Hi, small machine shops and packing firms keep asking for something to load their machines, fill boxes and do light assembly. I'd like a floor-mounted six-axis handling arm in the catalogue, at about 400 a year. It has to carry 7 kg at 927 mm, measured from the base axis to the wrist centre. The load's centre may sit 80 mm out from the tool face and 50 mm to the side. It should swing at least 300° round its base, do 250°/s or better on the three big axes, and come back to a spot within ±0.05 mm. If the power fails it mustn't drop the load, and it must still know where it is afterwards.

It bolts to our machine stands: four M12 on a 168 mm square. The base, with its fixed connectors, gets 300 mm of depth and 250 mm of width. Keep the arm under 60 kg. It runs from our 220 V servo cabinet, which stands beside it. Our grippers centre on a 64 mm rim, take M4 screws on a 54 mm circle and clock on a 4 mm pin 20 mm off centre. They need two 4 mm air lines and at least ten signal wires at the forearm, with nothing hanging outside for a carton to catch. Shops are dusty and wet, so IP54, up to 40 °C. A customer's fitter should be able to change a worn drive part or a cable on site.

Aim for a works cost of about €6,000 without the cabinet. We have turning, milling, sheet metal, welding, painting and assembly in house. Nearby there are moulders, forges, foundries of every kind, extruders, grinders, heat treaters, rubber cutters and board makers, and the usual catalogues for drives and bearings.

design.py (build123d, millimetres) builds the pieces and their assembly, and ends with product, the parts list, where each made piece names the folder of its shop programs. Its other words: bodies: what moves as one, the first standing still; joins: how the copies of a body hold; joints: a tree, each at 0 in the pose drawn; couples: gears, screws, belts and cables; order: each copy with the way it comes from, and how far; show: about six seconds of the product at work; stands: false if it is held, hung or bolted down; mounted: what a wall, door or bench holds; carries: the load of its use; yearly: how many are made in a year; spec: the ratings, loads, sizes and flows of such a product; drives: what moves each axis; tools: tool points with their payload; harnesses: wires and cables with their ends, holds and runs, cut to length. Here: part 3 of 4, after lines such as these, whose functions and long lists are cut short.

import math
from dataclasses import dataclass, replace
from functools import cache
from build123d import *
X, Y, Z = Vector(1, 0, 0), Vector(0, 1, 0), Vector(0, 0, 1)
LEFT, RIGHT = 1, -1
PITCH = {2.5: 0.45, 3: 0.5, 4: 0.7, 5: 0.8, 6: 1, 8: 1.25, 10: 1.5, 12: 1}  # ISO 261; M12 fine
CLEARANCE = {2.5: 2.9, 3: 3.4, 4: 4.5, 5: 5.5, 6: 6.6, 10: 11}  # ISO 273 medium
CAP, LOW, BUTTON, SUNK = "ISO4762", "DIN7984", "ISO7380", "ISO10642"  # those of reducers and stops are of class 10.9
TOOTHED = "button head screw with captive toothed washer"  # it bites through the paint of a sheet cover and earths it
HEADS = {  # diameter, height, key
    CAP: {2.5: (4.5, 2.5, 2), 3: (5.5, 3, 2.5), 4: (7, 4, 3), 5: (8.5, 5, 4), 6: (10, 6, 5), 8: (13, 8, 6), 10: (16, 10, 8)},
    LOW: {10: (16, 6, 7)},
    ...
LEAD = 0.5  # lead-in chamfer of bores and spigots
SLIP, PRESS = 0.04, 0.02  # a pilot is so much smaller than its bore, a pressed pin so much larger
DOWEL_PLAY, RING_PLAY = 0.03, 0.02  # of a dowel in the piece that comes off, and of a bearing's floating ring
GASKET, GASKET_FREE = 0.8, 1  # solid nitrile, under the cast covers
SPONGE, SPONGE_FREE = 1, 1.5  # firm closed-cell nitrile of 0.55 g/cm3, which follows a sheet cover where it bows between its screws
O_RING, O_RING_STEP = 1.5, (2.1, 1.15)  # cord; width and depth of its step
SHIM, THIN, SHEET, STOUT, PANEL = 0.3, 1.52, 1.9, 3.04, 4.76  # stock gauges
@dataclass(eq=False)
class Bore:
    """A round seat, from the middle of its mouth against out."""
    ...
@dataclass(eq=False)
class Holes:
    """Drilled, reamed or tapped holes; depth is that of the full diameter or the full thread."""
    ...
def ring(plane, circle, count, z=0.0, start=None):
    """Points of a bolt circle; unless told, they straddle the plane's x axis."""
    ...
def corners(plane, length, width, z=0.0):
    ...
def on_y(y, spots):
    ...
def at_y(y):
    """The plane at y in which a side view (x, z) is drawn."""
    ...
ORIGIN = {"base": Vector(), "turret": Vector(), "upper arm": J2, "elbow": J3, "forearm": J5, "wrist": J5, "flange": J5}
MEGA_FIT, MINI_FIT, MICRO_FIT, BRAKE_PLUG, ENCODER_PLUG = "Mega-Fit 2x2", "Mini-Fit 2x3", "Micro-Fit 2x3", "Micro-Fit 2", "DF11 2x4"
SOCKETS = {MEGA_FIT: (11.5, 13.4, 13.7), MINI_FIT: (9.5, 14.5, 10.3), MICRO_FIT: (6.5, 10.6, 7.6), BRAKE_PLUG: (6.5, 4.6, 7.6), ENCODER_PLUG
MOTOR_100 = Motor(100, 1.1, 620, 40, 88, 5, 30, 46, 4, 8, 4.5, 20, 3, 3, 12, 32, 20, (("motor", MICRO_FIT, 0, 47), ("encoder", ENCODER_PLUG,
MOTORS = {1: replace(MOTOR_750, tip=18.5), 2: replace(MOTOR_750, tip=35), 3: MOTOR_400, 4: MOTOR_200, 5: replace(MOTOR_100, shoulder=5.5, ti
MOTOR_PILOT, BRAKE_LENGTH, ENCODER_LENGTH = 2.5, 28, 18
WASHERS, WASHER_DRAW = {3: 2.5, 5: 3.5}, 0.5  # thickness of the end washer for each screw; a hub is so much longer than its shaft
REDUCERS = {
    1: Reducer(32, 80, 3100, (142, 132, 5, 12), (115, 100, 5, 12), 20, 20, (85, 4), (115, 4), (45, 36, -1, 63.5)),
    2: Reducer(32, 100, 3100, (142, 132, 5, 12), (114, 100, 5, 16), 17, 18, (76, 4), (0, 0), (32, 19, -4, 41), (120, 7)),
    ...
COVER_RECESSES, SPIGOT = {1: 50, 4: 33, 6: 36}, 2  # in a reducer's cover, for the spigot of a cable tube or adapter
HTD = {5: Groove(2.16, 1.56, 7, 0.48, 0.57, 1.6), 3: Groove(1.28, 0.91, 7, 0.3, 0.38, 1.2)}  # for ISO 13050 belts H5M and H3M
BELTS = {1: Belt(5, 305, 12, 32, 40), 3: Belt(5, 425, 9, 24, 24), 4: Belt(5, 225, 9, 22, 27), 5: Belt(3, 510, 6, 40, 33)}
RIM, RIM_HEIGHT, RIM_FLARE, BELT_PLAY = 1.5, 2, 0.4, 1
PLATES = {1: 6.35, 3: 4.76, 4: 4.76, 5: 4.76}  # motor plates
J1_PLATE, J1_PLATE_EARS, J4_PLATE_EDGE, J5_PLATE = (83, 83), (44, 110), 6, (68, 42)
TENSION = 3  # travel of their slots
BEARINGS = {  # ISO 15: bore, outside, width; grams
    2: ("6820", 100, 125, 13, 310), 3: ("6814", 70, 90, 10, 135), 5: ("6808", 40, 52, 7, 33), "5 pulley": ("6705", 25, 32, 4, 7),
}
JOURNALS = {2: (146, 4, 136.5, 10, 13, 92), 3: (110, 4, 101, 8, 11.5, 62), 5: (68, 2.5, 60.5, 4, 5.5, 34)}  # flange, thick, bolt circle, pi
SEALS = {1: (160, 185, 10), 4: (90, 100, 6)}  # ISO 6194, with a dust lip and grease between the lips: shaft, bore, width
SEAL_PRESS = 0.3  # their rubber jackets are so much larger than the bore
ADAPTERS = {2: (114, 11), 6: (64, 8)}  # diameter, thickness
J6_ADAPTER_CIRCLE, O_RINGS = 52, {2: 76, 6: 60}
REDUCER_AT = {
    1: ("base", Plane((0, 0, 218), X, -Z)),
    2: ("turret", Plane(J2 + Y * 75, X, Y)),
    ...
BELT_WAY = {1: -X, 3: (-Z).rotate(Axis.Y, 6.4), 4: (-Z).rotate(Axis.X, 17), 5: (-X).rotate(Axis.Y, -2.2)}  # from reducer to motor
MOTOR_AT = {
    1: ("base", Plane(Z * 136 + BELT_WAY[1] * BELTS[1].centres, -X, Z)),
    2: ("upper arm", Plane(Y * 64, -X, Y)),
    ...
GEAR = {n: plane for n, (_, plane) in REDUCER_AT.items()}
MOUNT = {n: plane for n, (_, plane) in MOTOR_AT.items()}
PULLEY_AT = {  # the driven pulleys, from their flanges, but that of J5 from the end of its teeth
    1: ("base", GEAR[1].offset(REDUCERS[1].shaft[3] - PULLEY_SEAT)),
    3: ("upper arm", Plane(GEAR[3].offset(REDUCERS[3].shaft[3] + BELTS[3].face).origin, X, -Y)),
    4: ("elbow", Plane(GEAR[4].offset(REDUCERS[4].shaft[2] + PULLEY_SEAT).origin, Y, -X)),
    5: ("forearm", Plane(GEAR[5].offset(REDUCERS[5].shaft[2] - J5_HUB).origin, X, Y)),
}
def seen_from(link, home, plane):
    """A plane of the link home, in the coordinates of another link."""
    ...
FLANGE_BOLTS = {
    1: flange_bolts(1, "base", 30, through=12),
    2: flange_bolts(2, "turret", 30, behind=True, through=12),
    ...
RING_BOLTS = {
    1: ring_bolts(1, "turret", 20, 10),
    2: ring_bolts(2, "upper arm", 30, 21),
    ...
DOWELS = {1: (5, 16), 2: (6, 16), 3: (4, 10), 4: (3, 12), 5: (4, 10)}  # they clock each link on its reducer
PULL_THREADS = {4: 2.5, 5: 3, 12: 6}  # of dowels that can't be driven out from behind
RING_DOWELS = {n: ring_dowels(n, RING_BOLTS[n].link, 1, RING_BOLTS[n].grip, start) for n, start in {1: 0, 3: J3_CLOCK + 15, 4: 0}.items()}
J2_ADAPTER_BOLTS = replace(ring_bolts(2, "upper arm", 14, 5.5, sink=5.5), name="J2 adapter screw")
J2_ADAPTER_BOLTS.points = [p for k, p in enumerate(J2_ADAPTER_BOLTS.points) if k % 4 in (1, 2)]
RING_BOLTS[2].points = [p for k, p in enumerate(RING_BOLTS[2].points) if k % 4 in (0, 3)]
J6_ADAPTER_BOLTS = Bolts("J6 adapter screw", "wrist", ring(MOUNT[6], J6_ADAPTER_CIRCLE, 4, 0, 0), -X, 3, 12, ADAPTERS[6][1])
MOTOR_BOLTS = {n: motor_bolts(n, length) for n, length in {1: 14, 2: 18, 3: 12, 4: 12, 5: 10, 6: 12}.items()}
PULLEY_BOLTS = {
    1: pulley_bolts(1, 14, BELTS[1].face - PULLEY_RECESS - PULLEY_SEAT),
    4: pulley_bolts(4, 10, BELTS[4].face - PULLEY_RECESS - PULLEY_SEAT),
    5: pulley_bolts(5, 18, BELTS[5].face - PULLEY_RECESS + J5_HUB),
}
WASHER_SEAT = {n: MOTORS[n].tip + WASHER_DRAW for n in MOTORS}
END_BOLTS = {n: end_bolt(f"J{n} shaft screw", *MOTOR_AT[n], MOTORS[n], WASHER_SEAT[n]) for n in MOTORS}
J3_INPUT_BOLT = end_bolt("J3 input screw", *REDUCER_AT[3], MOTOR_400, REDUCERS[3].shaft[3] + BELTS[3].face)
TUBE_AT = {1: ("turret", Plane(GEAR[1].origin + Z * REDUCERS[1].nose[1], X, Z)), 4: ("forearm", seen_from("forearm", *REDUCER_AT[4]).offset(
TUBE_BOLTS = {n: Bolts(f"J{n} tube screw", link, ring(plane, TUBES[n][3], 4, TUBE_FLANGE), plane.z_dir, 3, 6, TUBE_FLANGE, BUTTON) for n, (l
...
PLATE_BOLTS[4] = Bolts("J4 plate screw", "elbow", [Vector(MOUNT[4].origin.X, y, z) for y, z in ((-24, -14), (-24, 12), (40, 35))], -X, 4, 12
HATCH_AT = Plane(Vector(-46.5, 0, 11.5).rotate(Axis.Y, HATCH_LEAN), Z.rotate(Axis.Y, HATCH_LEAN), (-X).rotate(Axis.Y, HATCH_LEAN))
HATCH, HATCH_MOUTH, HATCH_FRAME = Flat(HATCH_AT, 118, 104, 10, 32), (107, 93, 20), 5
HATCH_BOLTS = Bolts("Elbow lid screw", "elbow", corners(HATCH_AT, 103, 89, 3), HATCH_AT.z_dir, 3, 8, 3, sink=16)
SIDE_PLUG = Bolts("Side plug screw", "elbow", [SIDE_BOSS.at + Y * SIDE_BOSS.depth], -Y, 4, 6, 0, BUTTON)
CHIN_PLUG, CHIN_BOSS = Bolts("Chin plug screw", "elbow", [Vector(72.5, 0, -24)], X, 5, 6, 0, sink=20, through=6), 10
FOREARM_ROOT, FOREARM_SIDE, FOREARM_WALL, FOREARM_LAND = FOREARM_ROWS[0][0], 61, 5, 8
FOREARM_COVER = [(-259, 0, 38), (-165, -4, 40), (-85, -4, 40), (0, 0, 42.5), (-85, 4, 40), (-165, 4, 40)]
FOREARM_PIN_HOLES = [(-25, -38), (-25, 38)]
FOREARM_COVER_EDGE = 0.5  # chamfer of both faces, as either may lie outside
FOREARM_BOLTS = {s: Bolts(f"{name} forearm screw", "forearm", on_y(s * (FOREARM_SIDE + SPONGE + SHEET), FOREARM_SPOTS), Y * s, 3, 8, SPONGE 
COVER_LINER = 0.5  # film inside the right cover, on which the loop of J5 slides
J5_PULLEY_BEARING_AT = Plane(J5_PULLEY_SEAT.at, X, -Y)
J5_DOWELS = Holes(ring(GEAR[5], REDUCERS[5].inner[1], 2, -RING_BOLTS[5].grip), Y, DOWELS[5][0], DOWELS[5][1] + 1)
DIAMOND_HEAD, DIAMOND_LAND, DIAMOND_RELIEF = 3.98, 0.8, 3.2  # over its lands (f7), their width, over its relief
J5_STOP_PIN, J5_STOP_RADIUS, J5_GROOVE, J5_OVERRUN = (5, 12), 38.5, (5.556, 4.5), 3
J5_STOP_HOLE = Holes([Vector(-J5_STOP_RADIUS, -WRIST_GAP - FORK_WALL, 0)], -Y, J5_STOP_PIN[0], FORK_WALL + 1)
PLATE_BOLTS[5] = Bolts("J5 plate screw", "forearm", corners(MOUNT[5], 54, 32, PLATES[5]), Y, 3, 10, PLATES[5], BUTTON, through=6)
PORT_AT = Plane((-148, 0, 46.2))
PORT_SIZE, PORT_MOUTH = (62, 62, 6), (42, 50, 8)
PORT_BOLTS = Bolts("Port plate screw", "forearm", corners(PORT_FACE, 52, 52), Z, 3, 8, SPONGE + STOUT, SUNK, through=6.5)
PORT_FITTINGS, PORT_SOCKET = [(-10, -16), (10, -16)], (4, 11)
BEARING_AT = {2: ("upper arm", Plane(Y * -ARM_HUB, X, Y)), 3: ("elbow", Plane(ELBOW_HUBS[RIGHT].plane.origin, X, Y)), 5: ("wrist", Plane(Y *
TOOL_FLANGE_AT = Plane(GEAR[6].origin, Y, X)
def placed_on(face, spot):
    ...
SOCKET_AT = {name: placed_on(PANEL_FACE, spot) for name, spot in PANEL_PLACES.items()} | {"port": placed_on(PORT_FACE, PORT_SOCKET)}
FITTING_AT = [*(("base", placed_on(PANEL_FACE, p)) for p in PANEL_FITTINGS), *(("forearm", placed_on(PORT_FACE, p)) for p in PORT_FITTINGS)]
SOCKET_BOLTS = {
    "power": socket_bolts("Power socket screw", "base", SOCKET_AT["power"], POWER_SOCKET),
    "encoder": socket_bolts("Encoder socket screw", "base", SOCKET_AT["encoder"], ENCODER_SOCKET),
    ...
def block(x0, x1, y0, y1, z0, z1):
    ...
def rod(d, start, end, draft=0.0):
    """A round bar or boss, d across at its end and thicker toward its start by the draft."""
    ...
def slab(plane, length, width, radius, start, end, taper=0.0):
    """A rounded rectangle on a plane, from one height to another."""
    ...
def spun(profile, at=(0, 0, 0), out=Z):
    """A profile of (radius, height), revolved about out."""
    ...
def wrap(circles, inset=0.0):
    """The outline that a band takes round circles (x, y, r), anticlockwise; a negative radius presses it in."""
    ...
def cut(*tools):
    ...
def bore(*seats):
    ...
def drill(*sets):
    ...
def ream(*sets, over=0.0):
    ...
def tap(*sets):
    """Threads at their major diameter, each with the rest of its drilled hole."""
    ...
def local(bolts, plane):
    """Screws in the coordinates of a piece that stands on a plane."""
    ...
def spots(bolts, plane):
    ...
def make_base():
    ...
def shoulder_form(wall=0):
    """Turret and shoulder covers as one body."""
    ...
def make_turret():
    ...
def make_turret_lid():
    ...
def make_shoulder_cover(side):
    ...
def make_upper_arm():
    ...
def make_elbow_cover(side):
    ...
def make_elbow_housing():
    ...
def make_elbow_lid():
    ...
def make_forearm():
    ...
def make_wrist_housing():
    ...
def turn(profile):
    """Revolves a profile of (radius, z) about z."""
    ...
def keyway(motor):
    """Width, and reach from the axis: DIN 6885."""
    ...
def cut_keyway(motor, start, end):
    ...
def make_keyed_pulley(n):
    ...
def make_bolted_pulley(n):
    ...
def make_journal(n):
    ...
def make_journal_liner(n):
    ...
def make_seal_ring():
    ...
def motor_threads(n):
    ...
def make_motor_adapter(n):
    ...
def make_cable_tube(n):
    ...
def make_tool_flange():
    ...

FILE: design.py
# ---------------------------------------------------------------- sheet pieces and gaskets


def pierce(bolts, plane=Plane.XZ):
    """Clearance holes in the sketch that is being drawn."""
    with Locations(*spots(bolts, plane)):
        Circle(CLEARANCE[bolts.d] / 2, mode=Mode.SUBTRACT)


def make_motor_plate(n):
    motor, bolts, way = MOTORS[n], PLATE_BOLTS[n], MOUNT[n].to_local_coords(MOUNT[n].origin + BELT_WAY[n])
    with BuildPart() as plate:
        with BuildSketch():
            if n == 3:
                Circle((J3_MOTOR_SEAT.d - TENSION - 1) / 2)
            elif n == 4:
                (low, high, ear), frame = spots(bolts, MOUNT[n]), spots(MOTOR_BOLTS[n], MOUNT[n])
                add(Face(wrap([(x, y, J4_PLATE_EDGE) for x, y in (low, frame[0], frame[1], ear, frame[3], high)])))
            else:
                RectangleRounded(*(J1_PLATE if n == 1 else J5_PLATE), 5)
            if n == 1:
                with Locations(((J1_PLATE_EARS[0] - J1_PLATE[0]) / 2, 0)):
                    RectangleRounded(*J1_PLATE_EARS, 5)
            Circle(motor.pilot / 2 + 0.15, mode=Mode.SUBTRACT)
            with Locations(*spots(bolts, MOUNT[n])):
                SlotCenterToCenter(TENSION, CLEARANCE[bolts.d], math.degrees(math.atan2(way.Y, way.X)), mode=Mode.SUBTRACT)
        extrude(amount=PLATES[n])
        tap(motor_threads(n))
    return plate.part


def make_journal_shim(n):
    """Its gauge is chosen at assembly, so that the journal doesn't strain the fork."""
    with BuildPart() as shim:
        with BuildSketch():
            Circle(JOURNALS[n][0] / 2)
            Circle(JOURNAL_BORES[n].d / 2 + 0.25, mode=Mode.SUBTRACT)
            pierce(JOURNAL_BOLTS[n], JOURNAL_AT[n][1])
        extrude(amount=SHIM)
    return shim.part


def bracket_blank(b, length):
    """A bar with two holes, and a tongue along x that ends in a head."""
    edge = b.screw + 1
    with BuildSketch() as blank:
        RectangleRounded(2 * edge, b.pitch + 2 * edge, 3)
        Rectangle(length - 1, b.width, align=(Align.MIN, Align.CENTER))
        with Locations((length - TONGUE_HEAD / 2, 0)):
            RectangleRounded(TONGUE_HEAD, b.width + 2 * b.ear, 2)
        with GridLocations(0, b.pitch, 1, 2):
            Circle(CLEARANCE[b.screw] / 2, mode=Mode.SUBTRACT)
    return blank.sketch


def make_tie_plate():
    with BuildPart() as plate:
        extrude(bracket_blank(TIE_PLATE, TIE_PLATE.reach), amount=TIE_PLATE.thick)
    return plate.part


def make_cable_bracket(link):
    b = BRACKETS[link]
    straight = b.reach - 2 * b.thick  # the inside radius is one thickness
    foot, tongue = (bracket_blank(b, straight + b.height - 2 * b.thick).face().split(Plane.YZ.offset(straight), keep) for keep in (Keep.BOTTOM, Keep.TOP))
    hinge = Axis((straight, 0, 2 * b.thick), -Y)
    with BuildPart() as bracket:
        extrude(foot, amount=b.thick)
        revolve(bracket.faces().sort_by(Axis.X)[-1], hinge, 90)
        extrude(tongue.rotate(hinge, 90), amount=b.thick)
    return bracket.part


def socket_threads(names, fittings, plane, wall=PANEL):
    """Tapped holes in a panel, for its sockets and air fittings."""
    sets = [(SOCKET_BOLTS[name].d, spots(SOCKET_BOLTS[name], plane)) for name in names] + [(FITTING[2], fittings)]
    return [Holes([Vector(x, y, wall) for x, y in places], Z, d, wall + 2 * PITCH[d]) for d, places in sets]


def make_rear_panel():
    with BuildPart() as panel:
        with BuildSketch():
            RectangleRounded(*PANEL_SIZE)
            pierce(PANEL_BOLTS, PANEL_AT)
            for name, socket in (("power", POWER_SOCKET), ("battery", BATTERY_CASE)):
                with Locations(PANEL_PLACES[name]):
                    RectangleRounded(socket[4][0] + 1, socket[4][1] + 1, 2, mode=Mode.SUBTRACT)
            for name, socket in (("encoder", ENCODER_SOCKET), ("user", USER_SOCKET)):
                with Locations(PANEL_PLACES[name]):
                    Circle(socket[4][0] / 2 + 0.25, mode=Mode.SUBTRACT)
        extrude(amount=PANEL)
        tap(*socket_threads(PANEL_PLACES, PANEL_FITTINGS, PANEL_AT))
    return panel.part


def make_port_plate():
    with BuildPart() as plate:
        with BuildSketch():
            RectangleRounded(*PORT_SIZE)
            with Locations(PORT_SOCKET):
                Circle(USER_SOCKET[4][0] / 2 + 0.25, mode=Mode.SUBTRACT)
        extrude(amount=STOUT)
        with Locations(*local(PORT_BOLTS, PORT_AT.offset(SPONGE)).points):
            CounterSinkHole(CLEARANCE[PORT_BOLTS.d] / 2, HEADS[SUNK][PORT_BOLTS.d][0] / 2, counter_sink_angle=90)
        tap(*socket_threads(["port"], PORT_FITTINGS, PORT_AT, STOUT))
    return plate.part


def make_bottom_plate():
    with BuildPart() as plate:
        with BuildSketch():
            Circle(BOTTOM_SEAT.d / 2 - 0.5)
            pierce(BOTTOM_BOLTS, Plane.XY)
        extrude(amount=SHEET)
    return plate.part


def forearm_cover_blank():
    with BuildPart() as blank:
        with BuildSketch():
            add(Face(wrap(FOREARM_COVER)))
            pierce(FOREARM_BOLTS[LEFT])
            with Locations(*FOREARM_PIN_HOLES):
                Circle(1.25, mode=Mode.SUBTRACT)
        extrude(amount=SHEET)
    return blank.part


def make_forearm_cover():
    with BuildPart() as cover:
        add(forearm_cover_blank())
        chamfer([edge for face in cover.faces().filter_by(Plane.XY) for edge in face.outer_wire().edges()], FOREARM_COVER_EDGE)
    return cover.part


def make_cover_liner():
    with BuildPart() as liner:
        with BuildSketch():
            add(Face(wrap(FOREARM_COVER, FOREARM_LAND + 0.5)))
        extrude(amount=COVER_LINER)
    return liner.part


def make_gasket(outside, inside, bolts, plane=Plane.XZ, lugs=0, thick=GASKET_FREE):
    with BuildPart() as gasket:
        with BuildSketch():
            add(outside)
            add(inside, mode=Mode.SUBTRACT)
            if lugs:
                with Locations(*spots(bolts, plane)):
                    Circle(lugs / 2)
            pierce(bolts, plane)
        extrude(amount=thick)
    return gasket.part


def make_shoulder_gasket():
    seat = Face(Wire.make_polygon(on_y(SHOULDER_SEAM + GASKET, [(-150, SHOULDER_SILL + 0.5), (150, SHOULDER_SILL + 0.5), (150, 500), (-150, 500)])))
    outline = at_y(SHOULDER_SEAM + GASKET).to_local_coords((seat & shoulder_form()).face())
    return make_gasket(outline, Face(wrap(CHEEK_ROOM)), SHOULDER_BOLTS[LEFT])


def make_elbow_gasket():
    return make_gasket(Face(wrap(POD_OUTLINE, ARM_CROWN)), Face(wrap(POD_OUTLINE, POD_RIM + 0.5)), ELBOW_BOLTS[LEFT])


def make_forearm_gasket():
    return make_gasket(Face(wrap(FOREARM_COVER)), Face(wrap(FOREARM_COVER, FOREARM_LAND)), FOREARM_BOLTS[LEFT], thick=SPONGE_FREE)


def make_hatch_gasket():
    return make_gasket(RectangleRounded(HATCH.length - 1, HATCH.width - 1, HATCH.radius), RectangleRounded(*HATCH_MOUTH), HATCH_BOLTS, HATCH_AT)


def make_panel_gasket():
    return make_gasket(RectangleRounded(*PANEL_SIZE), RectangleRounded(*BOX_MOUTH), PANEL_BOLTS, PANEL_AT, thick=SPONGE_FREE)


def make_port_gasket():
    return make_gasket(RectangleRounded(*PORT_SIZE), RectangleRounded(*PORT_MOUTH), PORT_BOLTS, PORT_AT, thick=SPONGE_FREE)


def make_turret_gasket():
    return make_gasket(Circle(LID_SEAT.d / 2 - 0.5), Circle(LID_MOUTH / 2), LID_BOLTS, Plane.XY, lugs=10)


def make_bottom_gasket():
    return make_gasket(Circle(BOTTOM_SEAT.d / 2 - 0.5), Circle(BOTTOM_MOUTH / 2), BOTTOM_BOLTS, Plane.XY, thick=SPONGE_FREE)


def make_encoder_board():
    with BuildPart() as board:
        with BuildSketch():
            RectangleRounded(*BOARD, BOARD_CORNER)
            with GridLocations(*BOARD_HOLES, 2, 2):
                Circle(1.6, mode=Mode.SUBTRACT)
        extrude(amount=BOARD_THICK)
    return board.part


# ---------------------------------------------------------------- bought parts


@cache
def make_screw(head, d, length):
    across_head, high, key = HEADS[head][d]
    r, tip = across_head / 2, 0.12 * d
    crown = {
        CAP: [(d / 2, 0), (r, 0), (r, 0.9 * high), (r - 0.1 * high, high), (0, high)],
        BUTTON: [(d / 2, 0), (r, 0), (r, 0.2 * high), (0.8 * r, 0.7 * high), (0.5 * r, high), (0, high)],
        TOOTHED: [(d / 2, 0), (r, 0), (r, 0.2 * high), (0.95 * r, 0.2 * high), (0.95 * r, 0.35 * high), (0.75 * r, 0.75 * high), (0.5 * r, high), (0, high)],
        SUNK: [(d / 2, -high), (r, 0), (0, 0)],
    }[CAP if head == LOW else head]
    with BuildPart() as screw:
        turn([(0, -length), (d / 2 - tip, -length), (d / 2, tip - length), *crown])
        with BuildSketch(Plane.XY.offset(crown[-1][1])):
            RegularPolygon(key / 2, 6, major_radius=False)
        extrude(amount=-0.55 * high, mode=Mode.SUBTRACT)
    return screw.part


def make_dowel(d, length, pulled=False):
    with BuildPart() as dowel:
        Cylinder(d / 2, length, align=(Align.CENTER, Align.CENTER, Align.MIN))
        chamfer(dowel.edges().filter_by(GeomType.CIRCLE), 0.3)
        if pulled:
            cut(rod(PULL_THREADS[d], Vector(), Z * 2 * PULL_THREADS[d]))
    return dowel.part


def make_diamond_pin(d, length):
    """A round shank, and a head that bears on two lands, toward +x and -x."""
    shank, relief, land = length / 2, DIAMOND_RELIEF / 2, DIAMOND_LAND / 2
    reach = math.sqrt(DIAMOND_HEAD**2 / 4 - land**2) * relief / (relief - land)
    with BuildPart() as pin:
        add(make_dowel(d, length))
        with BuildSketch(mode=Mode.PRIVATE) as head:
            Polygon((reach, 0), (0, relief), (-reach, 0), (0, -relief), align=None)
            Circle(DIAMOND_HEAD / 2, mode=Mode.INTERSECT)
        with BuildSketch(Plane.XY.offset(shank)):
            Circle(d)
            add(head.sketch, mode=Mode.SUBTRACT)
        extrude(amount=length - shank, mode=Mode.SUBTRACT)
        cut(rod(PULL_THREADS[d], Vector(), Z * (shank - 1)))
    return pin.part


def make_washer(motor):
    d = motor.end_screw
    with BuildPart() as washer:
        Cylinder(motor.washer / 2, WASHERS[d], align=(Align.CENTER, Align.CENTER, Align.MIN))
        with Locations(Z * WASHERS[d]):
            CounterSinkHole(CLEARANCE[d] / 2, HEADS[SUNK][d][0] / 2, counter_sink_angle=90)
    return washer.part


def motor_section(motor):
    """The square frame, relieved at its corners for the screws and their driver."""
    with BuildSketch() as outline:
        RectangleRounded(motor.frame, motor.frame, motor.frame / 8)
        with PolarLocations(motor.circle / 2 + 10, 4, 45):
            SlotCenterToCenter(20, HEADS[CAP][motor.screw][0] + 2, mode=Mode.SUBTRACT)
    return outline.sketch


def rotor_profile(motor, play):
    """Of the rotor, or with play of the room in which it turns."""
    stack = motor.length - BRAKE_LENGTH - ENCODER_LENGTH
    neck, drum, tail, end = motor.shaft / 2 + 1.5 + play, motor.frame / 4 + play, motor.shaft / 3 + play, 8 - motor.length - play
    disc = -stack - BRAKE_LENGTH / 2
    brake = [(tail, disc - 2 - play), (drum, disc - 2 - play), (drum, disc + 2 + play), (tail, disc + 2 + play)]
    return [(0, end), (tail, end), *brake, (tail, 6 - stack - play), (drum, 6 - stack - play), (drum, play - 12), (neck, play - 12), (neck, motor.shoulder), (0, motor.shoulder)]


def keyed_end(motor, start):
    """A shaft's end with its key and its thread."""
    end = start + motor.tip - motor.shoulder
    add(rod(motor.shaft - 0.02, Z * start, Z * end))
    add(block(0, keyway(motor)[1] - 0.2, 0.01 - motor.key / 2, motor.key / 2 - 0.01, start + 0.5, end - 0.5))
    cut(rod(motor.end_screw, Z * end, Z * (end - 3 * motor.end_screw)))


@cache
def make_motor_stator(motor):
    with BuildPart() as stator:
        extrude(motor_section(motor), amount=BRAKE_LENGTH + ENCODER_LENGTH - motor.length)
        add(slab(Plane.XY, motor.frame, motor.frame, motor.frame / 8, -motor.flange, 0))
        add(rod(motor.pilot - SLIP, Vector(), Z * MOTOR_PILOT))
        drill(Holes(ring(Plane.XY, motor.circle, 4), Z, CLEARANCE[motor.screw], motor.flange))
        cut(spun(rotor_profile(motor, 0.05)))
    return stator.part


@cache
def make_motor_rotor(motor):
    with BuildPart() as rotor:
        turn(rotor_profile(motor, 0))
        keyed_end(motor, motor.shoulder)
    return rotor.part


def cut_sockets(motor):
    for _, plug, y, behind in motor.sockets:
        deep, wide, high = SOCKETS[plug]
        cut(block(motor.mouth - deep, motor.mouth, y - wide / 2, y + wide / 2, -behind - high / 2, -behind + high / 2))


@cache
def make_motor_brake(motor):
    with BuildPart() as brake:
        extrude(Pos(Z=ENCODER_LENGTH - motor.length) * motor_section(motor), amount=BRAKE_LENGTH)
        cut(spun(rotor_profile(motor, 0.05)))
        if motor.frame == MOTOR_100.frame:
            cut_sockets(motor)
    return brake.part


@cache
def make_motor_encoder(motor):
    with BuildPart() as encoder:
        add(rod(motor.cap, Z * -motor.length, Z * (ENCODER_LENGTH - motor.length)))
        fillet(encoder.edges().sort_by(Axis.Z)[0], 2)
        cut(spun(rotor_profile(motor, 0.05)))
        if motor.frame > MOTOR_100.frame:  # its sockets lie in a flat
            cut(block(motor.mouth, motor.cap, -motor.cap, motor.cap, -motor.length, 0))
            cut_sockets(motor)
    return encoder.part


def gear_radius(unit):
    """A strain-wave unit's size is its pitch diameter in tenths of an inch."""
    return unit.size * 2.54 / 2


def reducer_threads(n, part):
    """The tapped holes of one part of a reducer, in its own coordinates."""
    extra = {("ring", 1): [TUBE_BOLTS[1]], ("ring", 2): [J2_ADAPTER_BOLTS], ("case", 4): [TUBE_BOLTS[4]], ("case", 6): [J6_ADAPTER_BOLTS]}
    sets = {"ring": [RING_BOLTS[n]], "case": [], "input": [PULLEY_BOLTS[n]] if n in PULLEY_BOLTS else []}[part] + extra.get((part, n), [])
    return [local(bolts, seen_from(bolts.link, *REDUCER_AT[n])).threads for bolts in sets]


def make_circular_spline(n):
    """With the inner race of the output bearing, and the front cover with its input bearing and seal."""
    unit = REDUCERS[n]
    r, (nose, high), teeth = unit.inner[0] / 2, unit.nose, gear_radius(unit) + 0.6
    hole = unit.shaft[0] / 2 + 0.05
    pilot = [((nose - SLIP) / 2, -high), ((nose - SLIP) / 2, 0)] if high else []
    with BuildPart() as spline:
        turn([(hole, -high), *pilot, (r, 0), (r, unit.length - 3), (teeth, unit.length - 3), (teeth, 2), (hole, 2)])
        drill(*reducer_threads(n, "ring"))
        if dowels := (RING_DOWELS | {5: J5_DOWELS}).get(n):
            places = spots(dowels, seen_from(RING_BOLTS[n].link, *REDUCER_AT[n]))
            ream(Holes([Vector(p) for p in places], -Z, dowels.d, DOWELS[n][1] / 2 + 1), over=DOWEL_PLAY)
        if n == 1:
            bore(Bore(Z * -high, -Z, COVER_RECESSES[n], SPIGOT + 0.5, 0))
    return spline.part


def make_flexspline(n):
    """With the outer race of the output bearing, and the back cover with its input bearing and seal."""
    unit = REDUCERS[n]
    (d, circle, screw, count), (back, high), cup = unit.outer, unit.back, gear_radius(unit)
    r, race, brim, rim = (d - SLIP) / 2, unit.inner[0] / 2 + 0.05, unit.length - 2.95, unit.step + unit.thick
    hole = unit.shaft[0] / 2 + 0.05
    tail = [(unit.tail[0] / 2, rim), (unit.tail[0] / 2, unit.length)] if unit.tail[1] else []
    pilot = [((back - SLIP) / 2, unit.length), ((back - SLIP) / 2, unit.length + high)] if high else []
    with BuildPart() as spline:
        turn([(race, unit.step), (r, unit.step), (r, rim), *tail, *pilot, (hole, unit.length + high), (hole, brim), (cup, brim), (cup, 3), (cup + 0.55, 3), (cup + 0.55, brim), (race, brim)])
        drill(Holes(ring(Plane.XY, circle, count, rim), Z, CLEARANCE[screw], unit.thick), *reducer_threads(n, "case"))
        if n in (4, 6):
            bore(Bore(Z * (unit.length + high), Z, COVER_RECESSES[n], SPIGOT + 0.5, 0))
    return spline.part


def make_wave_generator(n):
    unit = REDUCERS[n]
    shaft, hollow, start, end = unit.shaft
    with BuildPart() as generator:
        add(rod(shaft - SLIP, Z * start, Z * end))
        add(rod(2 * gear_radius(unit) - 0.1, Z * 2.1, Z * (2 + unit.size / 2.5)))
        if hollow:
            Hole(hollow / 2)
        if n in ADAPTERS:
            cut_keyway(MOTORS[n], start - 5, end + 5)
            seat = seen_from(REDUCER_AT[n][0], *MOTOR_AT[n]).offset(WASHER_SEAT[n])  # of the end washer, which takes the gear's thrust
            cut(rod(MOTORS[n].washer + 0.5, *(GEAR[n].to_local_coords(seat.offset(z).origin) for z in (0, unit.length))))
        elif n in PULLEY_BOLTS:
            drill(*reducer_threads(n, "input"))
        else:
            keyed_end(MOTORS[n], end)
    return generator.part


def make_bearing_ring(n, inner):
    """The balls are a ridge on the inner ring, which runs in the outer ring's groove."""
    _, hole, outside, width, _ = BEARINGS[n]
    r, chamfered, play = (hole / 2, hole / 2 + LEAD, -0.02) if inner else (outside / 2, outside / 2 - LEAD, 0.02)
    middle, ball = (hole + outside) / 4 + play, (outside - hole) / 10
    track = [(middle, width / 2 - ball), (middle + ball, width / 2), (middle, width / 2 + ball)]
    with BuildPart() as race:
        turn([(r, LEAD), (chamfered, 0), (middle, 0), *track, (middle, width), (chamfered, width), (r, width - LEAD)])
    return race.part


def make_lip_seal(n):
    shaft, seat, width = SEALS[n]
    r0, r1 = shaft / 2, (seat + SEAL_PRESS) / 2
    dust_lip = [(r0 + 0.5, 0), (r0 - 0.05, -0.3), (r0 + 1, -1.5)]
    with BuildPart() as seal:
        turn([(r1 - 1.5, -width), (r1, -width), (r1, 0), *dust_lip, (r0 - 0.15, -0.7 * width), (r0 + 1.2, -0.8 * width), (r0 + 2, -1.5), (r1 - 1.5, -1.5)])
    return seal.part


def make_o_ring(d):
    with BuildPart() as o_ring:
        Torus((d + O_RING) / 2, O_RING / 2)
    return o_ring.part


def make_buffer(hole, d, height):
    with BuildPart() as sleeve:
        Cylinder(d / 2, height, align=(Align.CENTER, Align.CENTER, Align.MIN))
        Hole(hole / 2)
    return sleeve.part


def make_pad(length, width, thick):
    with BuildPart() as pad:
        Box(length, width, thick, align=(Align.CENTER, Align.CENTER, Align.MIN))
    return pad.part

@cache
def make_socket(socket, strap=False):
    (length, width, thick), holes, screw, outside, inside = socket
    with BuildPart() as body:
        add(slab(Plane.XY, length, width, 2.5, 0, thick))
        for (*size, height), way in ((outside, 1), (inside, -1)):
            add(rod(*size, Vector(), Z * way * height) if len(size) == 1 else slab(Plane.XY, *size, 2, 0, way * height))
        chamfer(body.edges().group_by(Axis.Z)[-1], 0.8)
        drill(Holes(corners(Plane.XY, *holes, thick), Z, CLEARANCE[screw], thick))
        if strap:  # keeps the dust cap
            with BuildSketch(Plane.XZ):
                with Locations((-outside[0] / 2, outside[1] / 2 + 0.5)):
                    RectangleRounded(17, outside[1] - 2, 4)
                    RectangleRounded(14.6, outside[1] - 4.4, 2.8, mode=Mode.SUBTRACT)
            extrude(amount=2, both=True)
    return body.part


@cache
def make_air_fitting():
    flats, hexagon, thread, height, length = FITTING
    r, hose = thread / 2, HOSE / 2 + 0.05
    with BuildPart() as fitting:
        turn([(hose, -length), (r - 1, -length), (r - 1, -5), (r, -5), (r, 0), (r + 1, 0), (r + 1, height - 6), (r - 1.5, height - 4), (r - 1.5, height - 2), (r, height - 2), (r, height), (hose, height)])
        with BuildSketch():
            RegularPolygon(flats / 2, 6, major_radius=False)
            Circle(r, mode=Mode.SUBTRACT)
        extrude(amount=hexagon)
    return fitting.part


def make_belt(n):
    """About the motor's pulley, with the driven one along x; its teeth are left off."""
    belt = BELTS[n]
    wheels = [(0, 0, belt.radius(belt.driver)), (belt.centres, 0, belt.radius(belt.driven))]
    with BuildPart() as band:
        with BuildSketch():
            add(Face(wrap(wheels, -HTD[belt.pitch].back)))
            add(Face(wrap(wheels)), mode=Mode.SUBTRACT)
        extrude(amount=belt.width / 2, both=True)
    return band.part


# ---------------------------------------------------------------- assembly


def on(link, plane=Plane.XY):
    """Where a plane of a link lies in the product."""
    return Location(ORIGIN[link]) * plane.location


def screws(bolts):
    return [on(bolts.link, Plane(p, z_dir=bolts.out)) * make_screw(bolts.head, bolts.d, bolts.length) for p in bolts.points]


def dowels(n, link, holes):
    """Half of each stands in the link."""
    return [on(link, Plane(p - holes.out * DOWELS[n][1] / 2, z_dir=holes.out)) * make_dowel(*DOWELS[n]) for p in holes.points]


def on_shaft(n, height):
    return on(MOTOR_AT[n][0], MOUNT[n].offset(height))


def on_belt(n):
    return on(MOTOR_AT[n][0], Plane(MOUNT[n].offset(MOTORS[n].shoulder + (RIM + BELTS[n].face) / 2).origin, -BELT_WAY[n], MOUNT[n].z_dir))


def squeezed(link, seat, sponge=False):
    """A gasket between a seat and its cover."""
    return on(link, seat.offset((SPONGE - SPONGE_FREE if sponge else GASKET - GASKET_FREE) / 2))


def beside(y, thick):
    """The planes of a left and a right sheet whose inner faces lie at y."""
    return at_y(y + thick), at_y(-y)


if __name__ == "__main__":
    assembly = Compound(children=[
        on("base") * make_base(),  # Base-1
        on(*REDUCER_AT[1]) * make_flexspline(1),  # J1 flexspline-1
        on(*REDUCER_AT[1]) * make_circular_spline(1),  # J1 circular spline-1
        on(*REDUCER_AT[1]) * make_wave_generator(1),  # J1 wave generator-1
        *screws(FLANGE_BOLTS[1]),  # J1 flange screw
        *screws(RING_BOLTS[1]),  # J1 ring screw
        *dowels(1, "turret", RING_DOWELS[1]),  # J1 dowel
        on(*MOTOR_AT[1]) * make_motor_stator(MOTORS[1]),  # J1 motor stator-1
        on(*MOTOR_AT[1]) * make_motor_brake(MOTORS[1]),  # J1 motor brake-1
        on(*MOTOR_AT[1]) * make_motor_encoder(MOTORS[1]),  # J1 motor encoder-1
        on(*MOTOR_AT[1]) * make_motor_rotor(MOTORS[1]),  # J1 motor rotor-1
        *screws(MOTOR_BOLTS[1]),  # J1 motor screw
        on(*MOTOR_AT[1]) * make_motor_plate(1),  # J1 motor plate-1
        *screws(PLATE_BOLTS[1]),  # J1 plate screw
        on_shaft(1, MOTORS[1].shoulder) * make_keyed_pulley(1),  # J1 keyed pulley-1
        on_shaft(1, WASHER_SEAT[1]) * make_washer(MOTORS[1]),  # J1 shaft washer-1
        *screws(END_BOLTS[1]),  # J1 shaft screw
        on(*PULLEY_AT[1]) * make_bolted_pulley(1),  # J1 bolted pulley-1
        *screws(PULLEY_BOLTS[1]),  # J1 pulley screw
        on_belt(1) * make_belt(1),  # J1 belt-1
        on(*TUBE_AT[1]) * make_cable_tube(1),  # J1 cable tube-1
        *screws(TUBE_BOLTS[1]),  # J1 tube screw
        on("base", BASE_TOP.plane) * make_lip_seal(1),  # J1 lip seal-1
        on("base", Plane(J1_POST_HOLE.points[0] + Z * BUFFER[2], X, -Z)) * make_dowel(*J1_POST, pulled=True),  # J1 stop post-1
        on("base", Plane(J1_POST_HOLE.points[0])) * make_buffer(*BUFFER),  # J1 buffer-1
        on("base", BOARD_AT) * make_encoder_board(),  # Encoder board-1
        *screws(BOARD_BOLTS),  # Board screw
        on("base", BRACKET_AT["base"]) * make_cable_bracket("base"),  # Base bracket-1
        *screws(BRACKET_BOLTS["base"]),  # Base bracket screw
        *screws(BOND_BOLTS["base"]),  # Inner earth screw
        squeezed("base", Plane.XY.offset(BOTTOM_SEAT.depth - SPONGE), sponge=True) * make_bottom_gasket(),  # Bottom gasket-1
        on("base", Plane.XY.offset(BOTTOM_SEAT.depth - SPONGE - SHEET)) * make_bottom_plate(),  # Bottom plate-1
        *screws(BOTTOM_BOLTS),  # Bottom plate screw
        squeezed("base", PANEL_AT, sponge=True) * make_panel_gasket(),  # Panel gasket-1
        on("base", PANEL_AT.offset(SPONGE)) * make_rear_panel(),  # Rear panel-1
        *screws(PANEL_BOLTS),  # Panel screw
        on("base", SOCKET_AT["power"]) * make_socket(POWER_SOCKET),  # Power socket-1
        *screws(SOCKET_BOLTS["power"]),  # Power socket screw
        on("base", SOCKET_AT["encoder"]) * make_socket(ENCODER_SOCKET),  # Encoder socket-1
        *screws(SOCKET_BOLTS["encoder"]),  # Encoder socket screw
        on("base", SOCKET_AT["user"]) * make_socket(USER_SOCKET, strap=True),  # User socket-1
        *screws(SOCKET_BOLTS["user"]),  # User socket screw
        on("base", SOCKET_AT["battery"]) * make_socket(BATTERY_CASE),  # Battery case-1
        *screws(SOCKET_BOLTS["battery"]),  # Battery case screw
        *screws(SOCKET_BOLTS["earth"]),  # Panel earth screw
        *screws(SOCKET_BOLTS["bond"]),  # Panel bonding screw
        *screws(EARTH_BOLTS[LEFT]),  # Left earth screw
        *screws(EARTH_BOLTS[RIGHT]),  # Right earth screw
        on("turret") * make_turret(),  # Turret-1
        on("turret", Plane(Z * TURRET_BOTTOM, X, -Z)) * make_seal_ring(),  # J1 seal ring-1
        *screws(J1_STOP_BOLT),  # J1 stop screw
        squeezed("turret", Plane.XY.offset(LID_LEVEL)) * make_turret_gasket(),  # Turret gasket-1
        on("turret") * make_turret_lid(),  # Turret lid-1
        *screws(LID_BOLTS),  # Turret lid screw
        *[on(link, plane) * make_tie_plate() for link, plane in TIE_PLATE_AT.items()],  # Tie plate
        *screws(TIE_BOLTS["turret"]),  # Turret tie screw
        *screws(BOND_BOLTS["turret"]),  # Turret earth screw
        *screws(TIE_BOLTS["upper arm"]),  # Upper arm tie screw
        *[squeezed("turret", seat) * make_shoulder_gasket() for seat in beside(SHOULDER_SEAM, GASKET)],  # Shoulder gasket
        on("turret") * make_shoulder_cover(LEFT),  # Left shoulder cover-1
        *screws(SHOULDER_BOLTS[LEFT]),  # Left shoulder screw
        on("turret") * make_shoulder_cover(RIGHT),  # Right shoulder cover-1
        *screws(SHOULDER_BOLTS[RIGHT]),  # Right shoulder screw
        on("upper arm") * make_upper_arm(),  # Upper arm-1
        on(*REDUCER_AT[2]) * make_flexspline(2),  # J2 flexspline-1
        on(*REDUCER_AT[2]) * make_circular_spline(2),  # J2 circular spline-1
        on(*REDUCER_AT[2]) * Rot(Z=180) * make_wave_generator(2),  # J2 wave generator-1
        *screws(FLANGE_BOLTS[2]),  # J2 flange screw
        *screws(RING_BOLTS[2]),  # J2 ring screw
        on(*MOTOR_AT[2]) * make_motor_stator(MOTORS[2]),  # J2 motor stator-1
        on(*MOTOR_AT[2]) * make_motor_brake(MOTORS[2]),  # J2 motor brake-1
        on(*MOTOR_AT[2]) * make_motor_encoder(MOTORS[2]),  # J2 motor encoder-1
        on(*MOTOR_AT[2]) * make_motor_rotor(MOTORS[2]),  # J2 motor rotor-1
        *screws(MOTOR_BOLTS[2]),  # J2 motor screw
        on_shaft(2, WASHER_SEAT[2]) * make_washer(MOTORS[2]),  # J2 shaft washer-1
        *screws(END_BOLTS[2]),  # J2 shaft screw
        on(*MOTOR_AT[2]) * make_motor_adapter(2),  # J2 motor adapter-1
        *screws(J2_ADAPTER_BOLTS),  # J2 adapter screw
        *dowels(2, "upper arm", J2_DOWELS),  # J2 dowel
        on_shaft(2, ADAPTERS[2][1] - O_RING_STEP[1] / 2) * make_o_ring(O_RINGS[2]),  # J2 O-ring-1
        on(*BEARING_AT[2]) * make_bearing_ring(2, inner=False),  # J2 bearing outer ring-1
        on(*BEARING_AT[2]) * make_bearing_ring(2, inner=True),  # J2 bearing inner ring-1
        on(*JOURNAL_AT[2]) * make_journal_shim(2),  # J2 journal shim-1
        on(*JOURNAL_AT[2]) * make_journal(2),  # J2 journal-1
        *screws(JOURNAL_BOLTS[2]),  # J2 journal screw
        on(*JOURNAL_AT[2]) * make_journal_liner(2),  # J2 journal liner-1
        *screws(STOP_BOLTS),  # J2 stop screw
        *[on("turret", plane) * make_pad(*J2_BUFFER) for plane in J2_BUFFER_AT.values()],  # J2 buffer
        on("upper arm", J3_BUFFER_AT) * make_pad(*J3_BUFFER),  # J3 buffer-1
        on("elbow", CHIN_BUFFER_AT) * make_pad(*CHIN_BUFFER),  # J3 chin buffer-1
        *screws(BOND_BOLTS["upper arm"]),  # Upper arm earth screw
        *[squeezed("upper arm", seat) * make_elbow_gasket() for seat in beside(ELBOW_SEAM, GASKET)],  # Elbow gasket
        on("upper arm") * make_elbow_cover(LEFT),  # Left elbow cover-1
        *screws(ELBOW_BOLTS[LEFT]),  # Left elbow screw
        on("upper arm") * make_elbow_cover(RIGHT),  # Right elbow cover-1
        *screws(ELBOW_BOLTS[RIGHT]),  # Right elbow screw
        on("elbow") * make_elbow_housing(),  # Elbow housing-1
        on(*REDUCER_AT[3]) * make_flexspline(3),  # J3 flexspline-1
        on(*REDUCER_AT[3]) * make_circular_spline(3),  # J3 circular spline-1
        on(*REDUCER_AT[3]) * make_wave_generator(3),  # J3 wave generator-1
        *screws(FLANGE_BOLTS[3]),  # J3 flange screw
        *screws(RING_BOLTS[3]),  # J3 ring screw
        *dowels(3, "elbow", RING_DOWELS[3]),  # J3 dowel
        on(*MOTOR_AT[3]) * make_motor_stator(MOTORS[3]),  # J3 motor stator-1
        on(*MOTOR_AT[3]) * make_motor_brake(MOTORS[3]),  # J3 motor brake-1
        on(*MOTOR_AT[3]) * make_motor_encoder(MOTORS[3]),  # J3 motor encoder-1
        on(*MOTOR_AT[3]) * make_motor_rotor(MOTORS[3]),  # J3 motor rotor-1
        *screws(MOTOR_BOLTS[3]),  # J3 motor screw
        on(*MOTOR_AT[3]) * make_motor_plate(3),  # J3 motor plate-1
        *screws(PLATE_BOLTS[3]),  # J3 plate screw
        on_shaft(3, MOTORS[3].shoulder) * make_keyed_pulley(3),  # J3 keyed pulley-1
        on_shaft(3, WASHER_SEAT[3]) * make_washer(MOTORS[3]),  # J3 shaft washer-1
        *screws(END_BOLTS[3]),  # J3 shaft screw
        on(*PULLEY_AT[3]) * make_keyed_pulley(3),  # J3 keyed pulley-2
        on("upper arm", Plane(PULLEY_AT[3][1].origin, X, Y)) * make_washer(MOTORS[3]),  # J3 shaft washer-2
        *screws(J3_INPUT_BOLT),  # J3 input screw
        on_belt(3) * make_belt(3),  # J3 belt-1
        on(*BEARING_AT[3]) * make_bearing_ring(3, inner=False),  # J3 bearing outer ring-1
        on(*BEARING_AT[3]) * make_bearing_ring(3, inner=True),  # J3 bearing inner ring-1
        on(*JOURNAL_AT[3]) * make_journal_shim(3),  # J3 journal shim-1
        on(*JOURNAL_AT[3]) * make_journal(3),  # J3 journal-1
        *screws(JOURNAL_BOLTS[3]),  # J3 journal screw
        on(*JOURNAL_AT[3]) * make_journal_liner(3),  # J3 journal liner-1
        on("elbow", BRACKET_AT["elbow"]) * make_cable_bracket("elbow"),  # Elbow bracket-1
        *screws(BRACKET_BOLTS["elbow"]),  # Elbow bracket screw
        *screws(BOND_BOLTS["elbow"]),  # Elbow earth screw
        *screws(SIDE_PLUG),  # Side plug screw
        *screws(CHIN_PLUG),  # Chin plug screw
        squeezed("elbow", HATCH_AT) * make_hatch_gasket(),  # Hatch gasket-1
        on("elbow", HATCH_AT) * make_elbow_lid(),  # Elbow lid-1
        *screws(HATCH_BOLTS),  # Elbow lid screw
        on("forearm") * make_forearm(),  # Forearm-1
        on(*REDUCER_AT[4]) * make_flexspline(4),  # J4 flexspline-1
        on(*REDUCER_AT[4]) * make_circular_spline(4),  # J4 circular spline-1
        on(*REDUCER_AT[4]) * make_wave_generator(4),  # J4 wave generator-1
        *screws(FLANGE_BOLTS[4]),  # J4 flange screw
        *screws(RING_BOLTS[4]),  # J4 ring screw
        *dowels(4, "elbow", RING_DOWELS[4]),  # J4 dowel
        on(*MOTOR_AT[4]) * make_motor_stator(MOTORS[4]),  # J4 motor stator-1
        on(*MOTOR_AT[4]) * make_motor_brake(MOTORS[4]),  # J4 motor brake-1
        on(*MOTOR_AT[4]) * make_motor_encoder(MOTORS[4]),  # J4 motor encoder-1
        on(*MOTOR_AT[4]) * make_motor_rotor(MOTORS[4]),  # J4 motor rotor-1
        *screws(MOTOR_BOLTS[4]),  # J4 motor screw
        on(*MOTOR_AT[4]) * make_motor_plate(4),  # J4 motor plate-1
        *screws(PLATE_BOLTS[4]),  # J4 plate screw
        on_shaft(4, MOTORS[4].shoulder) * make_keyed_pulley(4),  # J4 keyed pulley-1
        on_shaft(4, WASHER_SEAT[4]) * make_washer(MOTORS[4]),  # J4 shaft washer-1
        *screws(END_BOLTS[4]),  # J4 shaft screw
        on(*PULLEY_AT[4]) * make_bolted_pulley(4),  # J4 bolted pulley-1
        *screws(PULLEY_BOLTS[4]),  # J4 pulley screw
        on_belt(4) * make_belt(4),  # J4 belt-1
        on(*TUBE_AT[4]) * make_cable_tube(4),  # J4 cable tube-1
        *screws(TUBE_BOLTS[4]),  # J4 tube screw
        on("elbow", ELBOW_FACE.plane) * make_lip_seal(4),  # J4 lip seal-1
        *[squeezed("forearm", seat, sponge=True) * make_forearm_gasket() for seat in beside(FOREARM_SIDE, SPONGE)],  # Forearm gasket
        *[on("forearm", seat) * make_forearm_cover() for seat in beside(FOREARM_SIDE + SPONGE, SHEET)],  # Forearm cover
        on("forearm", at_y(COVER_LINER - FOREARM_SIDE - SPONGE)) * make_cover_liner(),  # Cover liner-1
        *screws(FOREARM_BOLTS[LEFT]),  # Left forearm screw
        *screws(FOREARM_BOLTS[RIGHT]),  # Right forearm screw
        squeezed("forearm", PORT_AT, sponge=True) * make_port_gasket(),  # Port gasket-1
        on("forearm", PORT_AT.offset(SPONGE)) * make_port_plate(),  # Port plate-1
        *screws(PORT_BOLTS),  # Port plate screw
        on("forearm", SOCKET_AT["port"]) * make_socket(USER_SOCKET, strap=True),  # User socket-2
        *screws(SOCKET_BOLTS["port"]),  # Port socket screw
        *[on(*place) * make_air_fitting() for place in FITTING_AT],  # Air fitting
        on("wrist") * make_wrist_housing(),  # Wrist housing-1
        on(*REDUCER_AT[5]) * make_flexspline(5),  # J5 flexspline-1
        on(*REDUCER_AT[5]) * make_circular_spline(5),  # J5 circular spline-1
        on(*REDUCER_AT[5]) * make_wave_generator(5),  # J5 wave generator-1
        *screws(FLANGE_BOLTS[5]),  # J5 flange screw
        *screws(RING_BOLTS[5]),  # J5 ring screw
        on(*MOTOR_AT[5]) * make_motor_stator(MOTORS[5]),  # J5 motor stator-1
        on(*MOTOR_AT[5]) * make_motor_brake(MOTORS[5]),  # J5 motor brake-1
        on(*MOTOR_AT[5]) * make_motor_encoder(MOTORS[5]),  # J5 motor encoder-1
        on(*MOTOR_AT[5]) * make_motor_rotor(MOTORS[5]),  # J5 motor rotor-1
        *screws(MOTOR_BOLTS[5]),  # J5 motor screw
        on(*MOTOR_AT[5]) * make_motor_plate(5),  # J5 motor plate-1
        *screws(PLATE_BOLTS[5]),  # J5 plate screw
        on_shaft(5, MOTORS[5].shoulder) * make_keyed_pulley(5),  # J5 keyed pulley-1
        on_shaft(5, WASHER_SEAT[5]) * make_washer(MOTORS[5]),  # J5 shaft washer-1
        *screws(END_BOLTS[5]),  # J5 shaft screw
        on(*PULLEY_AT[5]) * make_bolted_pulley(5),  # J5 bolted pulley-1
        *screws(PULLEY_BOLTS[5]),  # J5 pulley screw
        on_belt(5) * make_belt(5),  # J5 belt-1
        on(*BEARING_AT[5]) * make_bearing_ring(5, inner=False),  # J5 bearing outer ring-1
        on(*BEARING_AT[5]) * make_bearing_ring(5, inner=True),  # J5 bearing inner ring-1
        on(*JOURNAL_AT[5]) * make_journal_shim(5),  # J5 journal shim-1
        on(*JOURNAL_AT[5]) * make_journal(5),  # J5 journal-1
        *screws(JOURNAL_BOLTS[5]),  # J5 journal screw
        on("forearm", Plane(J5_DOWELS.points[0], X, -Y)) * make_dowel(*DOWELS[5], pulled=True),  # J5 dowel-1
        on("forearm", Plane(J5_DOWELS.points[1], X, -Y)) * make_diamond_pin(*DOWELS[5]),  # J5 diamond pin-1
        on("forearm", Plane(J5_STOP_HOLE.points[0], X, Y)) * make_dowel(*J5_STOP_PIN, pulled=True),  # J5 stop pin-1
        on("forearm", J5_PULLEY_BEARING_AT) * make_bearing_ring("5 pulley", inner=False),  # J5 pulley bearing outer ring-1
        on("forearm", J5_PULLEY_BEARING_AT) * make_bearing_ring("5 pulley", inner=True),  # J5 pulley bearing inner ring-1
        *screws(BOND_BOLTS["forearm"]),  # Forearm earth screw
        on("wrist", BRACKET_AT["wrist"]) * make_cable_bracket("wrist"),  # Wrist bracket-1
        *screws(BRACKET_BOLTS["wrist"]),  # Wrist bracket screw
        *screws(BOND_BOLTS["wrist"]),  # Wrist earth screw
        on(*REDUCER_AT[6]) * make_flexspline(6),  # J6 flexspline-1
        on(*REDUCER_AT[6]) * make_circular_spline(6),  # J6 circular spline-1
        on(*REDUCER_AT[6]) * Rot(Z=180) * make_wave_generator(6),  # J6 wave generator-1
        *screws(FLANGE_BOLTS[6]),  # J6 flange screw
        *screws(RING_BOLTS[6]),  # J6 ring screw
        on(*MOTOR_AT[6]) * make_motor_stator(MOTORS[6]),  # J6 motor stator-1
        on(*MOTOR_AT[6]) * make_motor_brake(MOTORS[6]),  # J6 motor brake-1
        on(*MOTOR_AT[6]) * make_motor_encoder(MOTORS[6]),  # J6 motor encoder-1
        on(*MOTOR_AT[6]) * make_motor_rotor(MOTORS[6]),  # J6 motor rotor-1
        *screws(MOTOR_BOLTS[6]),  # J6 motor screw
        on_shaft(6, WASHER_SEAT[6]) * make_washer(MOTORS[6]),  # J6 shaft washer-1
        *screws(END_BOLTS[6]),  # J6 shaft screw
        on(*MOTOR_AT[6]) * make_motor_adapter(6),  # J6 motor adapter-1
        *screws(J6_ADAPTER_BOLTS),  # J6 adapter screw
        on_shaft(6, ADAPTERS[6][1] - O_RING_STEP[1] / 2) * make_o_ring(O_RINGS[6]),  # J6 O-ring-1
        on("flange", TOOL_FLANGE_AT) * make_tool_flange(),  # Tool flange-1
    ])


# ---------------------------------------------------------------- wiring

# The cabinet is left out. It runs on 220 V, 2.5 kVA, and its two-channel stop circuit cuts the drives and drops the brakes.
#   motors    three phases and earth from one servo drive each, 220 V, 1.1 to 4.4 A and three times that at the peak: power socket
#   brakes    24 V, 0.3 to 0.5 A from one relay output each: power socket
#   earth     from the power socket's leading contact to the panel and to every link, past all plugs; ring barrels are sized for two wires
#   encoders  5 V, 0.6 A in all, and one RS-485 pair to each drive: encoder socket, harness Panel, board
#   backup    3.6 V from the battery case, through the board's diode to every encoder
#   user      twelve wires for 24 V, 0.5 A and two air lines, from the rear panel to the forearm
# The Arm harnesses end in plugs under the right elbow cover, where the Forearm harnesses begin. Every plug passes its cable tube.
# No jacketed cable crosses a joint: fine wires and twisted pairs lie loose and greased in a wide sleeve, so that each twists by itself.
# The signals have a sleeve of their own, of tinned copper; each encoder's drain wire earths it, and it screens them from the phases.
PHASE_WIRE = {1: "AWG16", 2: "AWG16", 3: "AWG20", 4: "AWG24", 5: "AWG24", 6: "AWG24"}
BOND_WIRE, WRIST_BOND_WIRE = "AWG16", "AWG20"
PHASES, EARTH, BRAKE = {"U": "red", "V": "white", "W": "black"}, {"PE": "green-yellow"}, {"BK+": "yellow", "BK-": "blue"}
# The power socket's modules in turn: 16 A for the two large motors, 10 A for the other phases, and the rest
POWER_MODULES = [((1, 2), PHASES | EARTH), ((3, 4, 5, 6), PHASES), ((3, 4, 5, 6), EARTH), (MOTORS, BRAKE)]
POWER_PINS = [(n, lead) for axes, leads in POWER_MODULES for n in axes for lead in leads]
ENCODER_WIRES = ["red twisted pair", "black twisted pair", "brown", "grey", "blue twisted pair", "white twisted pair"]
USER_WIRES = ["brown", "white", "blue", "black"] * 3
PANEL_CABLE, ENCODER_AMPS = 5, 0.1
PANEL_NETS = ["+5V_IN", "+5V_IN", "GND", "GND", *(f"SD{n}{pole}" for n in MOTORS for pole in "PN"), "SHIELD"]
INLINE_PLUGS = {"motor": MICRO_FIT, "encoder": ENCODER_PLUG, "user": "DF11 2x6", "air": "fitting"}
POWER_USES, SIGNAL_USES = ("motor", "brake", "air"), ("encoder", "user")
OUTER_AXES = (4, 5, 6)
POD_PLUGS = [[f"motor {n}" for n in OUTER_AXES], [f"encoder {n}" for n in OUTER_AXES], ["air 1", "user", "air 2"]]
POD_PLUGS_AT, POD_PLUG_PITCH = Plane((22, -66, 660), X, Z.rotate(Axis.X, 22)), (16, 13)
PORT_PLUG_AT = Plane((335, -36, 897), Z, X)


def encoder_nets(n):
    return ["+5V", "GND", "VBAT", "SHIELD", f"SD{n}P", f"SD{n}N", "SHIELD"]


def motor_plugs(uses, *axes):
    plugs = {}
    for n in axes:
        motor, plane = MOTORS[n], Plane(on(*MOTOR_AT[n]))
        place = {"on": f"J{n} motor {'brake' if motor.frame == MOTOR_100.frame else 'encoder'}-1", "out": plane.x_dir, "row": plane.y_dir}
        plugs |= {f"{use} {n}": place | {"by": plug, "at": plane.from_local_coords((motor.mouth, y, -behind))} for use, plug, y, behind in motor.sockets if use in uses}
    return plugs


def inline_plug(name, link, plane, way, mate):
    return {"body": link, "by": INLINE_PLUGS[name.split()[0]], "at": plane.origin, "out": plane.z_dir * way, "row": plane.x_dir, "mates": mate, "keyed": "numbered sleeve"}


def pod_plugs(uses, way, other):
    places = {name: ((i - 1) * POD_PLUG_PITCH[0], (1 - j) * POD_PLUG_PITCH[1]) for j, row in enumerate(POD_PLUGS) for i, name in enumerate(row) if name.split()[0] in uses}
    return {f"pod {name}": inline_plug(name, "upper arm", placed_on(POD_PLUGS_AT, spot), way, f"{other}.pod {name}") for name, spot in places.items()}


def board_plugs(*refs):
    return {f"board {n}": {"board": "Encoder board-1", "ref": f"J{n}", "keyed": "numbered sleeve"} for n in refs}


def socket_end(link, key, socket, plate, copy, kind):
    """The contacts of a panel socket are crimped to the harness."""
    plane = Plane(on(link, SOCKET_AT[key]))
    return {key: {"on": plate, "drawn": copy, "by": kind, "at": plane.offset(-socket[4][-1]).origin, "out": -plane.z_dir}}


def hose_end(k):
    plane = Plane(on(*FITTING_AT[k - 1]))
    return {"on": f"Air fitting-{k}", "by": "fitting", "at": plane.offset(-FITTING[4]).origin, "out": -plane.z_dir}


def ring_end(bolts, way, k=1):
    return {"on": f"{bolts.name}-{k}", "by": f"ring M{bolts.d}", "at": ORIGIN[bolts.link] + bolts.threads.points[k - 1], "out": Vector(way).normalized(), "row": bolts.out}


def hold(at, along, tie=None):
    return {"at": at, "along": Vector(along).normalized()} | ({"tie": tie} if tie else {})


def in_upper_arm(places):
    """Ends and holds that wait, outside the turret's cheek, until the upper arm stands."""
    return {name: place | {"after": "Upper arm earth screw-1"} for name, place in places.items()}


def sleeved(*via):
    return {"via": list(via), "cover": "braid"}


def screened(*via):
    return {"via": list(via), "cover": "silver braid"}


def motor_pin(n, end, lead):
    if end == "power":
        return f"power.{POWER_PINS.index((n, lead)) + 1}"
    if lead in BRAKE and motor_plugs(["brake"], n):
        return f"brake {n}.{list(BRAKE).index(lead) + 1}"
    return f"{end}.{list(PHASES | EARTH | BRAKE).index(lead) + 1}"


def motor_wires(n, start, end):
    wires = []
    for lead, colour in (PHASES | EARTH | BRAKE).items():
        size, amps = ("AWG26", 0.5) if lead in BRAKE else (PHASE_WIRE[n], MOTORS[n].amps * (lead in PHASES))
        wires.append([lead if lead in EARTH else f"M{n}{lead}", motor_pin(n, start, lead), motor_pin(n, end, lead), f"{size} {colour} PTFE flex 600 V", amps])
    return wires


def bond_wires(size, *pins):
    return [["PE", start, end, f"{size} green-yellow PTFE flex"] for start, end in zip(pins, pins[1:])]


def cores(nets, colours, amps):
    return [[net, str(pin), str(pin), colour, amps.get(net, 0)] for pin, (net, colour) in enumerate(zip(nets, colours), 1)]


def signal_wires(start, end, nets, colours, amps):
    return [[net, f"{start}.{pin}", f"{end}.{pin}", f"AWG26 {colour} PTFE flex 600 V", load] for net, pin, _, colour, load in cores(nets, colours, amps)]


def encoder_wires(n, start, end):
    return signal_wires(start, end, encoder_nets(n), ENCODER_WIRES, dict.fromkeys(("+5V", "GND"), ENCODER_AMPS))


def user_wires(start, end):
    nets = [f"USER{k + 1}" for k in range(len(USER_WIRES))]
    return signal_wires(start, end, nets, USER_WIRES, dict.fromkeys(nets, 0.5))


def hose(start, end):
    return {"kind": "PU hose", "d": HOSE, "from": start, "to": end}


ARM_ENDS = {(kind, n): f"pod {kind} {n}" if n in OUTER_AXES else f"{kind} {n}" for kind in ("motor", "encoder") for n in MOTORS}

ARM_HARNESS = {
    "name": "Arm",
    "after": "J1 ring screw-1",
    "ends": {
        **socket_end("base", "power", POWER_SOCKET, "Rear panel-1", "Power socket-1", "heavy-duty 37"),
        "panel earth": ring_end(SOCKET_BOLTS["bond"], -Z),
        "base earth": ring_end(BOND_BOLTS["base"], (-1, -0.2, 0)),
        "turret earth": ring_end(BOND_BOLTS["turret"], -X),
        **{f"air {k}": hose_end(k) for k in (1, 2)},
        **motor_plugs(POWER_USES, 1),
        **in_upper_arm({"arm earth": ring_end(BOND_BOLTS["upper arm"], -Z), **motor_plugs(POWER_USES, 2, 3), **pod_plugs(POWER_USES, -1, "Forearm")}),
    },
    "holds": {
        "power split": hold((-85, 48, 30), X),
        "hose split": hold((-75, -50, 62), (1, 0, -0.8)),
        "earth tie": hold((-3, 24.5, 112), (0.2, 0, 1), "Base bracket-1"),
        "base": hold((-5, 14, 40), Z, "Base bracket-1"),
        "turret": hold((-8, -95.5, 291), (0, -0.05, 1), "Tie plate-1"),
        **in_upper_arm({
            "arm": hold((35, -40, 485), (-0.5, 0, 1), "Upper arm-1"),
            "J2 split": hold((-20, -46, 438), -Z),
            "J3 split": hold((14, -39.5, 585), (0.2, -0.2, 1), "Upper arm-1"),
        }),
    },
    "runs": [
        ["power", 70, (-114, 20, 38), "power split"],
        ["panel earth", 85, (-130, 44, 52), (-108, 49, 38), "power split"],
        ["power split", 72, (-106, 42, 19), (-106, 19, 20), "motor 1"],
        ["power split", 105, (-112, 42, 17), (-118, 16, 16), (-102, 0, 21), "brake 1"],
        sleeved("power split", 114, (-34, 46, 20), (-9, 25, 16), "base"),
        ["power split", 132, (-36, 50, 48), (-16, 34, 88), "earth tie", 72, (-10, 36, 128), (-14, 56, 134), "base earth"],
        ["air 1", 70, (-112, -36, 80), (-100, -47, 75), "hose split"],
        ["air 2", 63, (-102, -51, 80), "hose split"],
        ["hose split", 440, (-40, -50, 34), (-8, -42, 36), (2, -24, 75), (0, -8, 150), (0, -9, 222), (-2, -38, 243), (-4, -72, 250), "turret"],  # they pass the base's tie by, for a longer twist
        sleeved("base", 348, (-9, 8, 110), (-8, 5, 160), (-8, 4, 222), (-16, -12, 254), (-26, -42, 252), (-18, -78, 254), "turret"),
        ["turret earth", 112, (30, -94, 280), (10, -100, 266), "turret"],
        sleeved("turret", 245, (11, -104, 350), (35, -76, 392), (35, -48.5, 432), "arm"),
        ["arm", 148, (10, -42, 518), (-18, -44, 485), "J2 split"],
        ["J2 split", 82, "motor 2"],
        ["J2 split", 72, "brake 2"],
        sleeved("arm", 108, "J3 split"),
        ["J3 split", 75, "motor 3"],
        ["J3 split", 158, (-6, -60, 655), (-6, -83, 700), "arm earth"],
        *(["J3 split", 88, name] for name in pod_plugs(POWER_USES, -1, "Forearm")),
    ],
    "wires": [
        *(wire for n in MOTORS for wire in motor_wires(n, "power", ARM_ENDS["motor", n])),
        *bond_wires(BOND_WIRE, "power.PE", "panel earth.1", "base earth.1", "turret earth.1", "arm earth.1"),
    ],
    "cables": [hose(f"air {k}", f"pod air {k}") for k in (1, 2)],
}
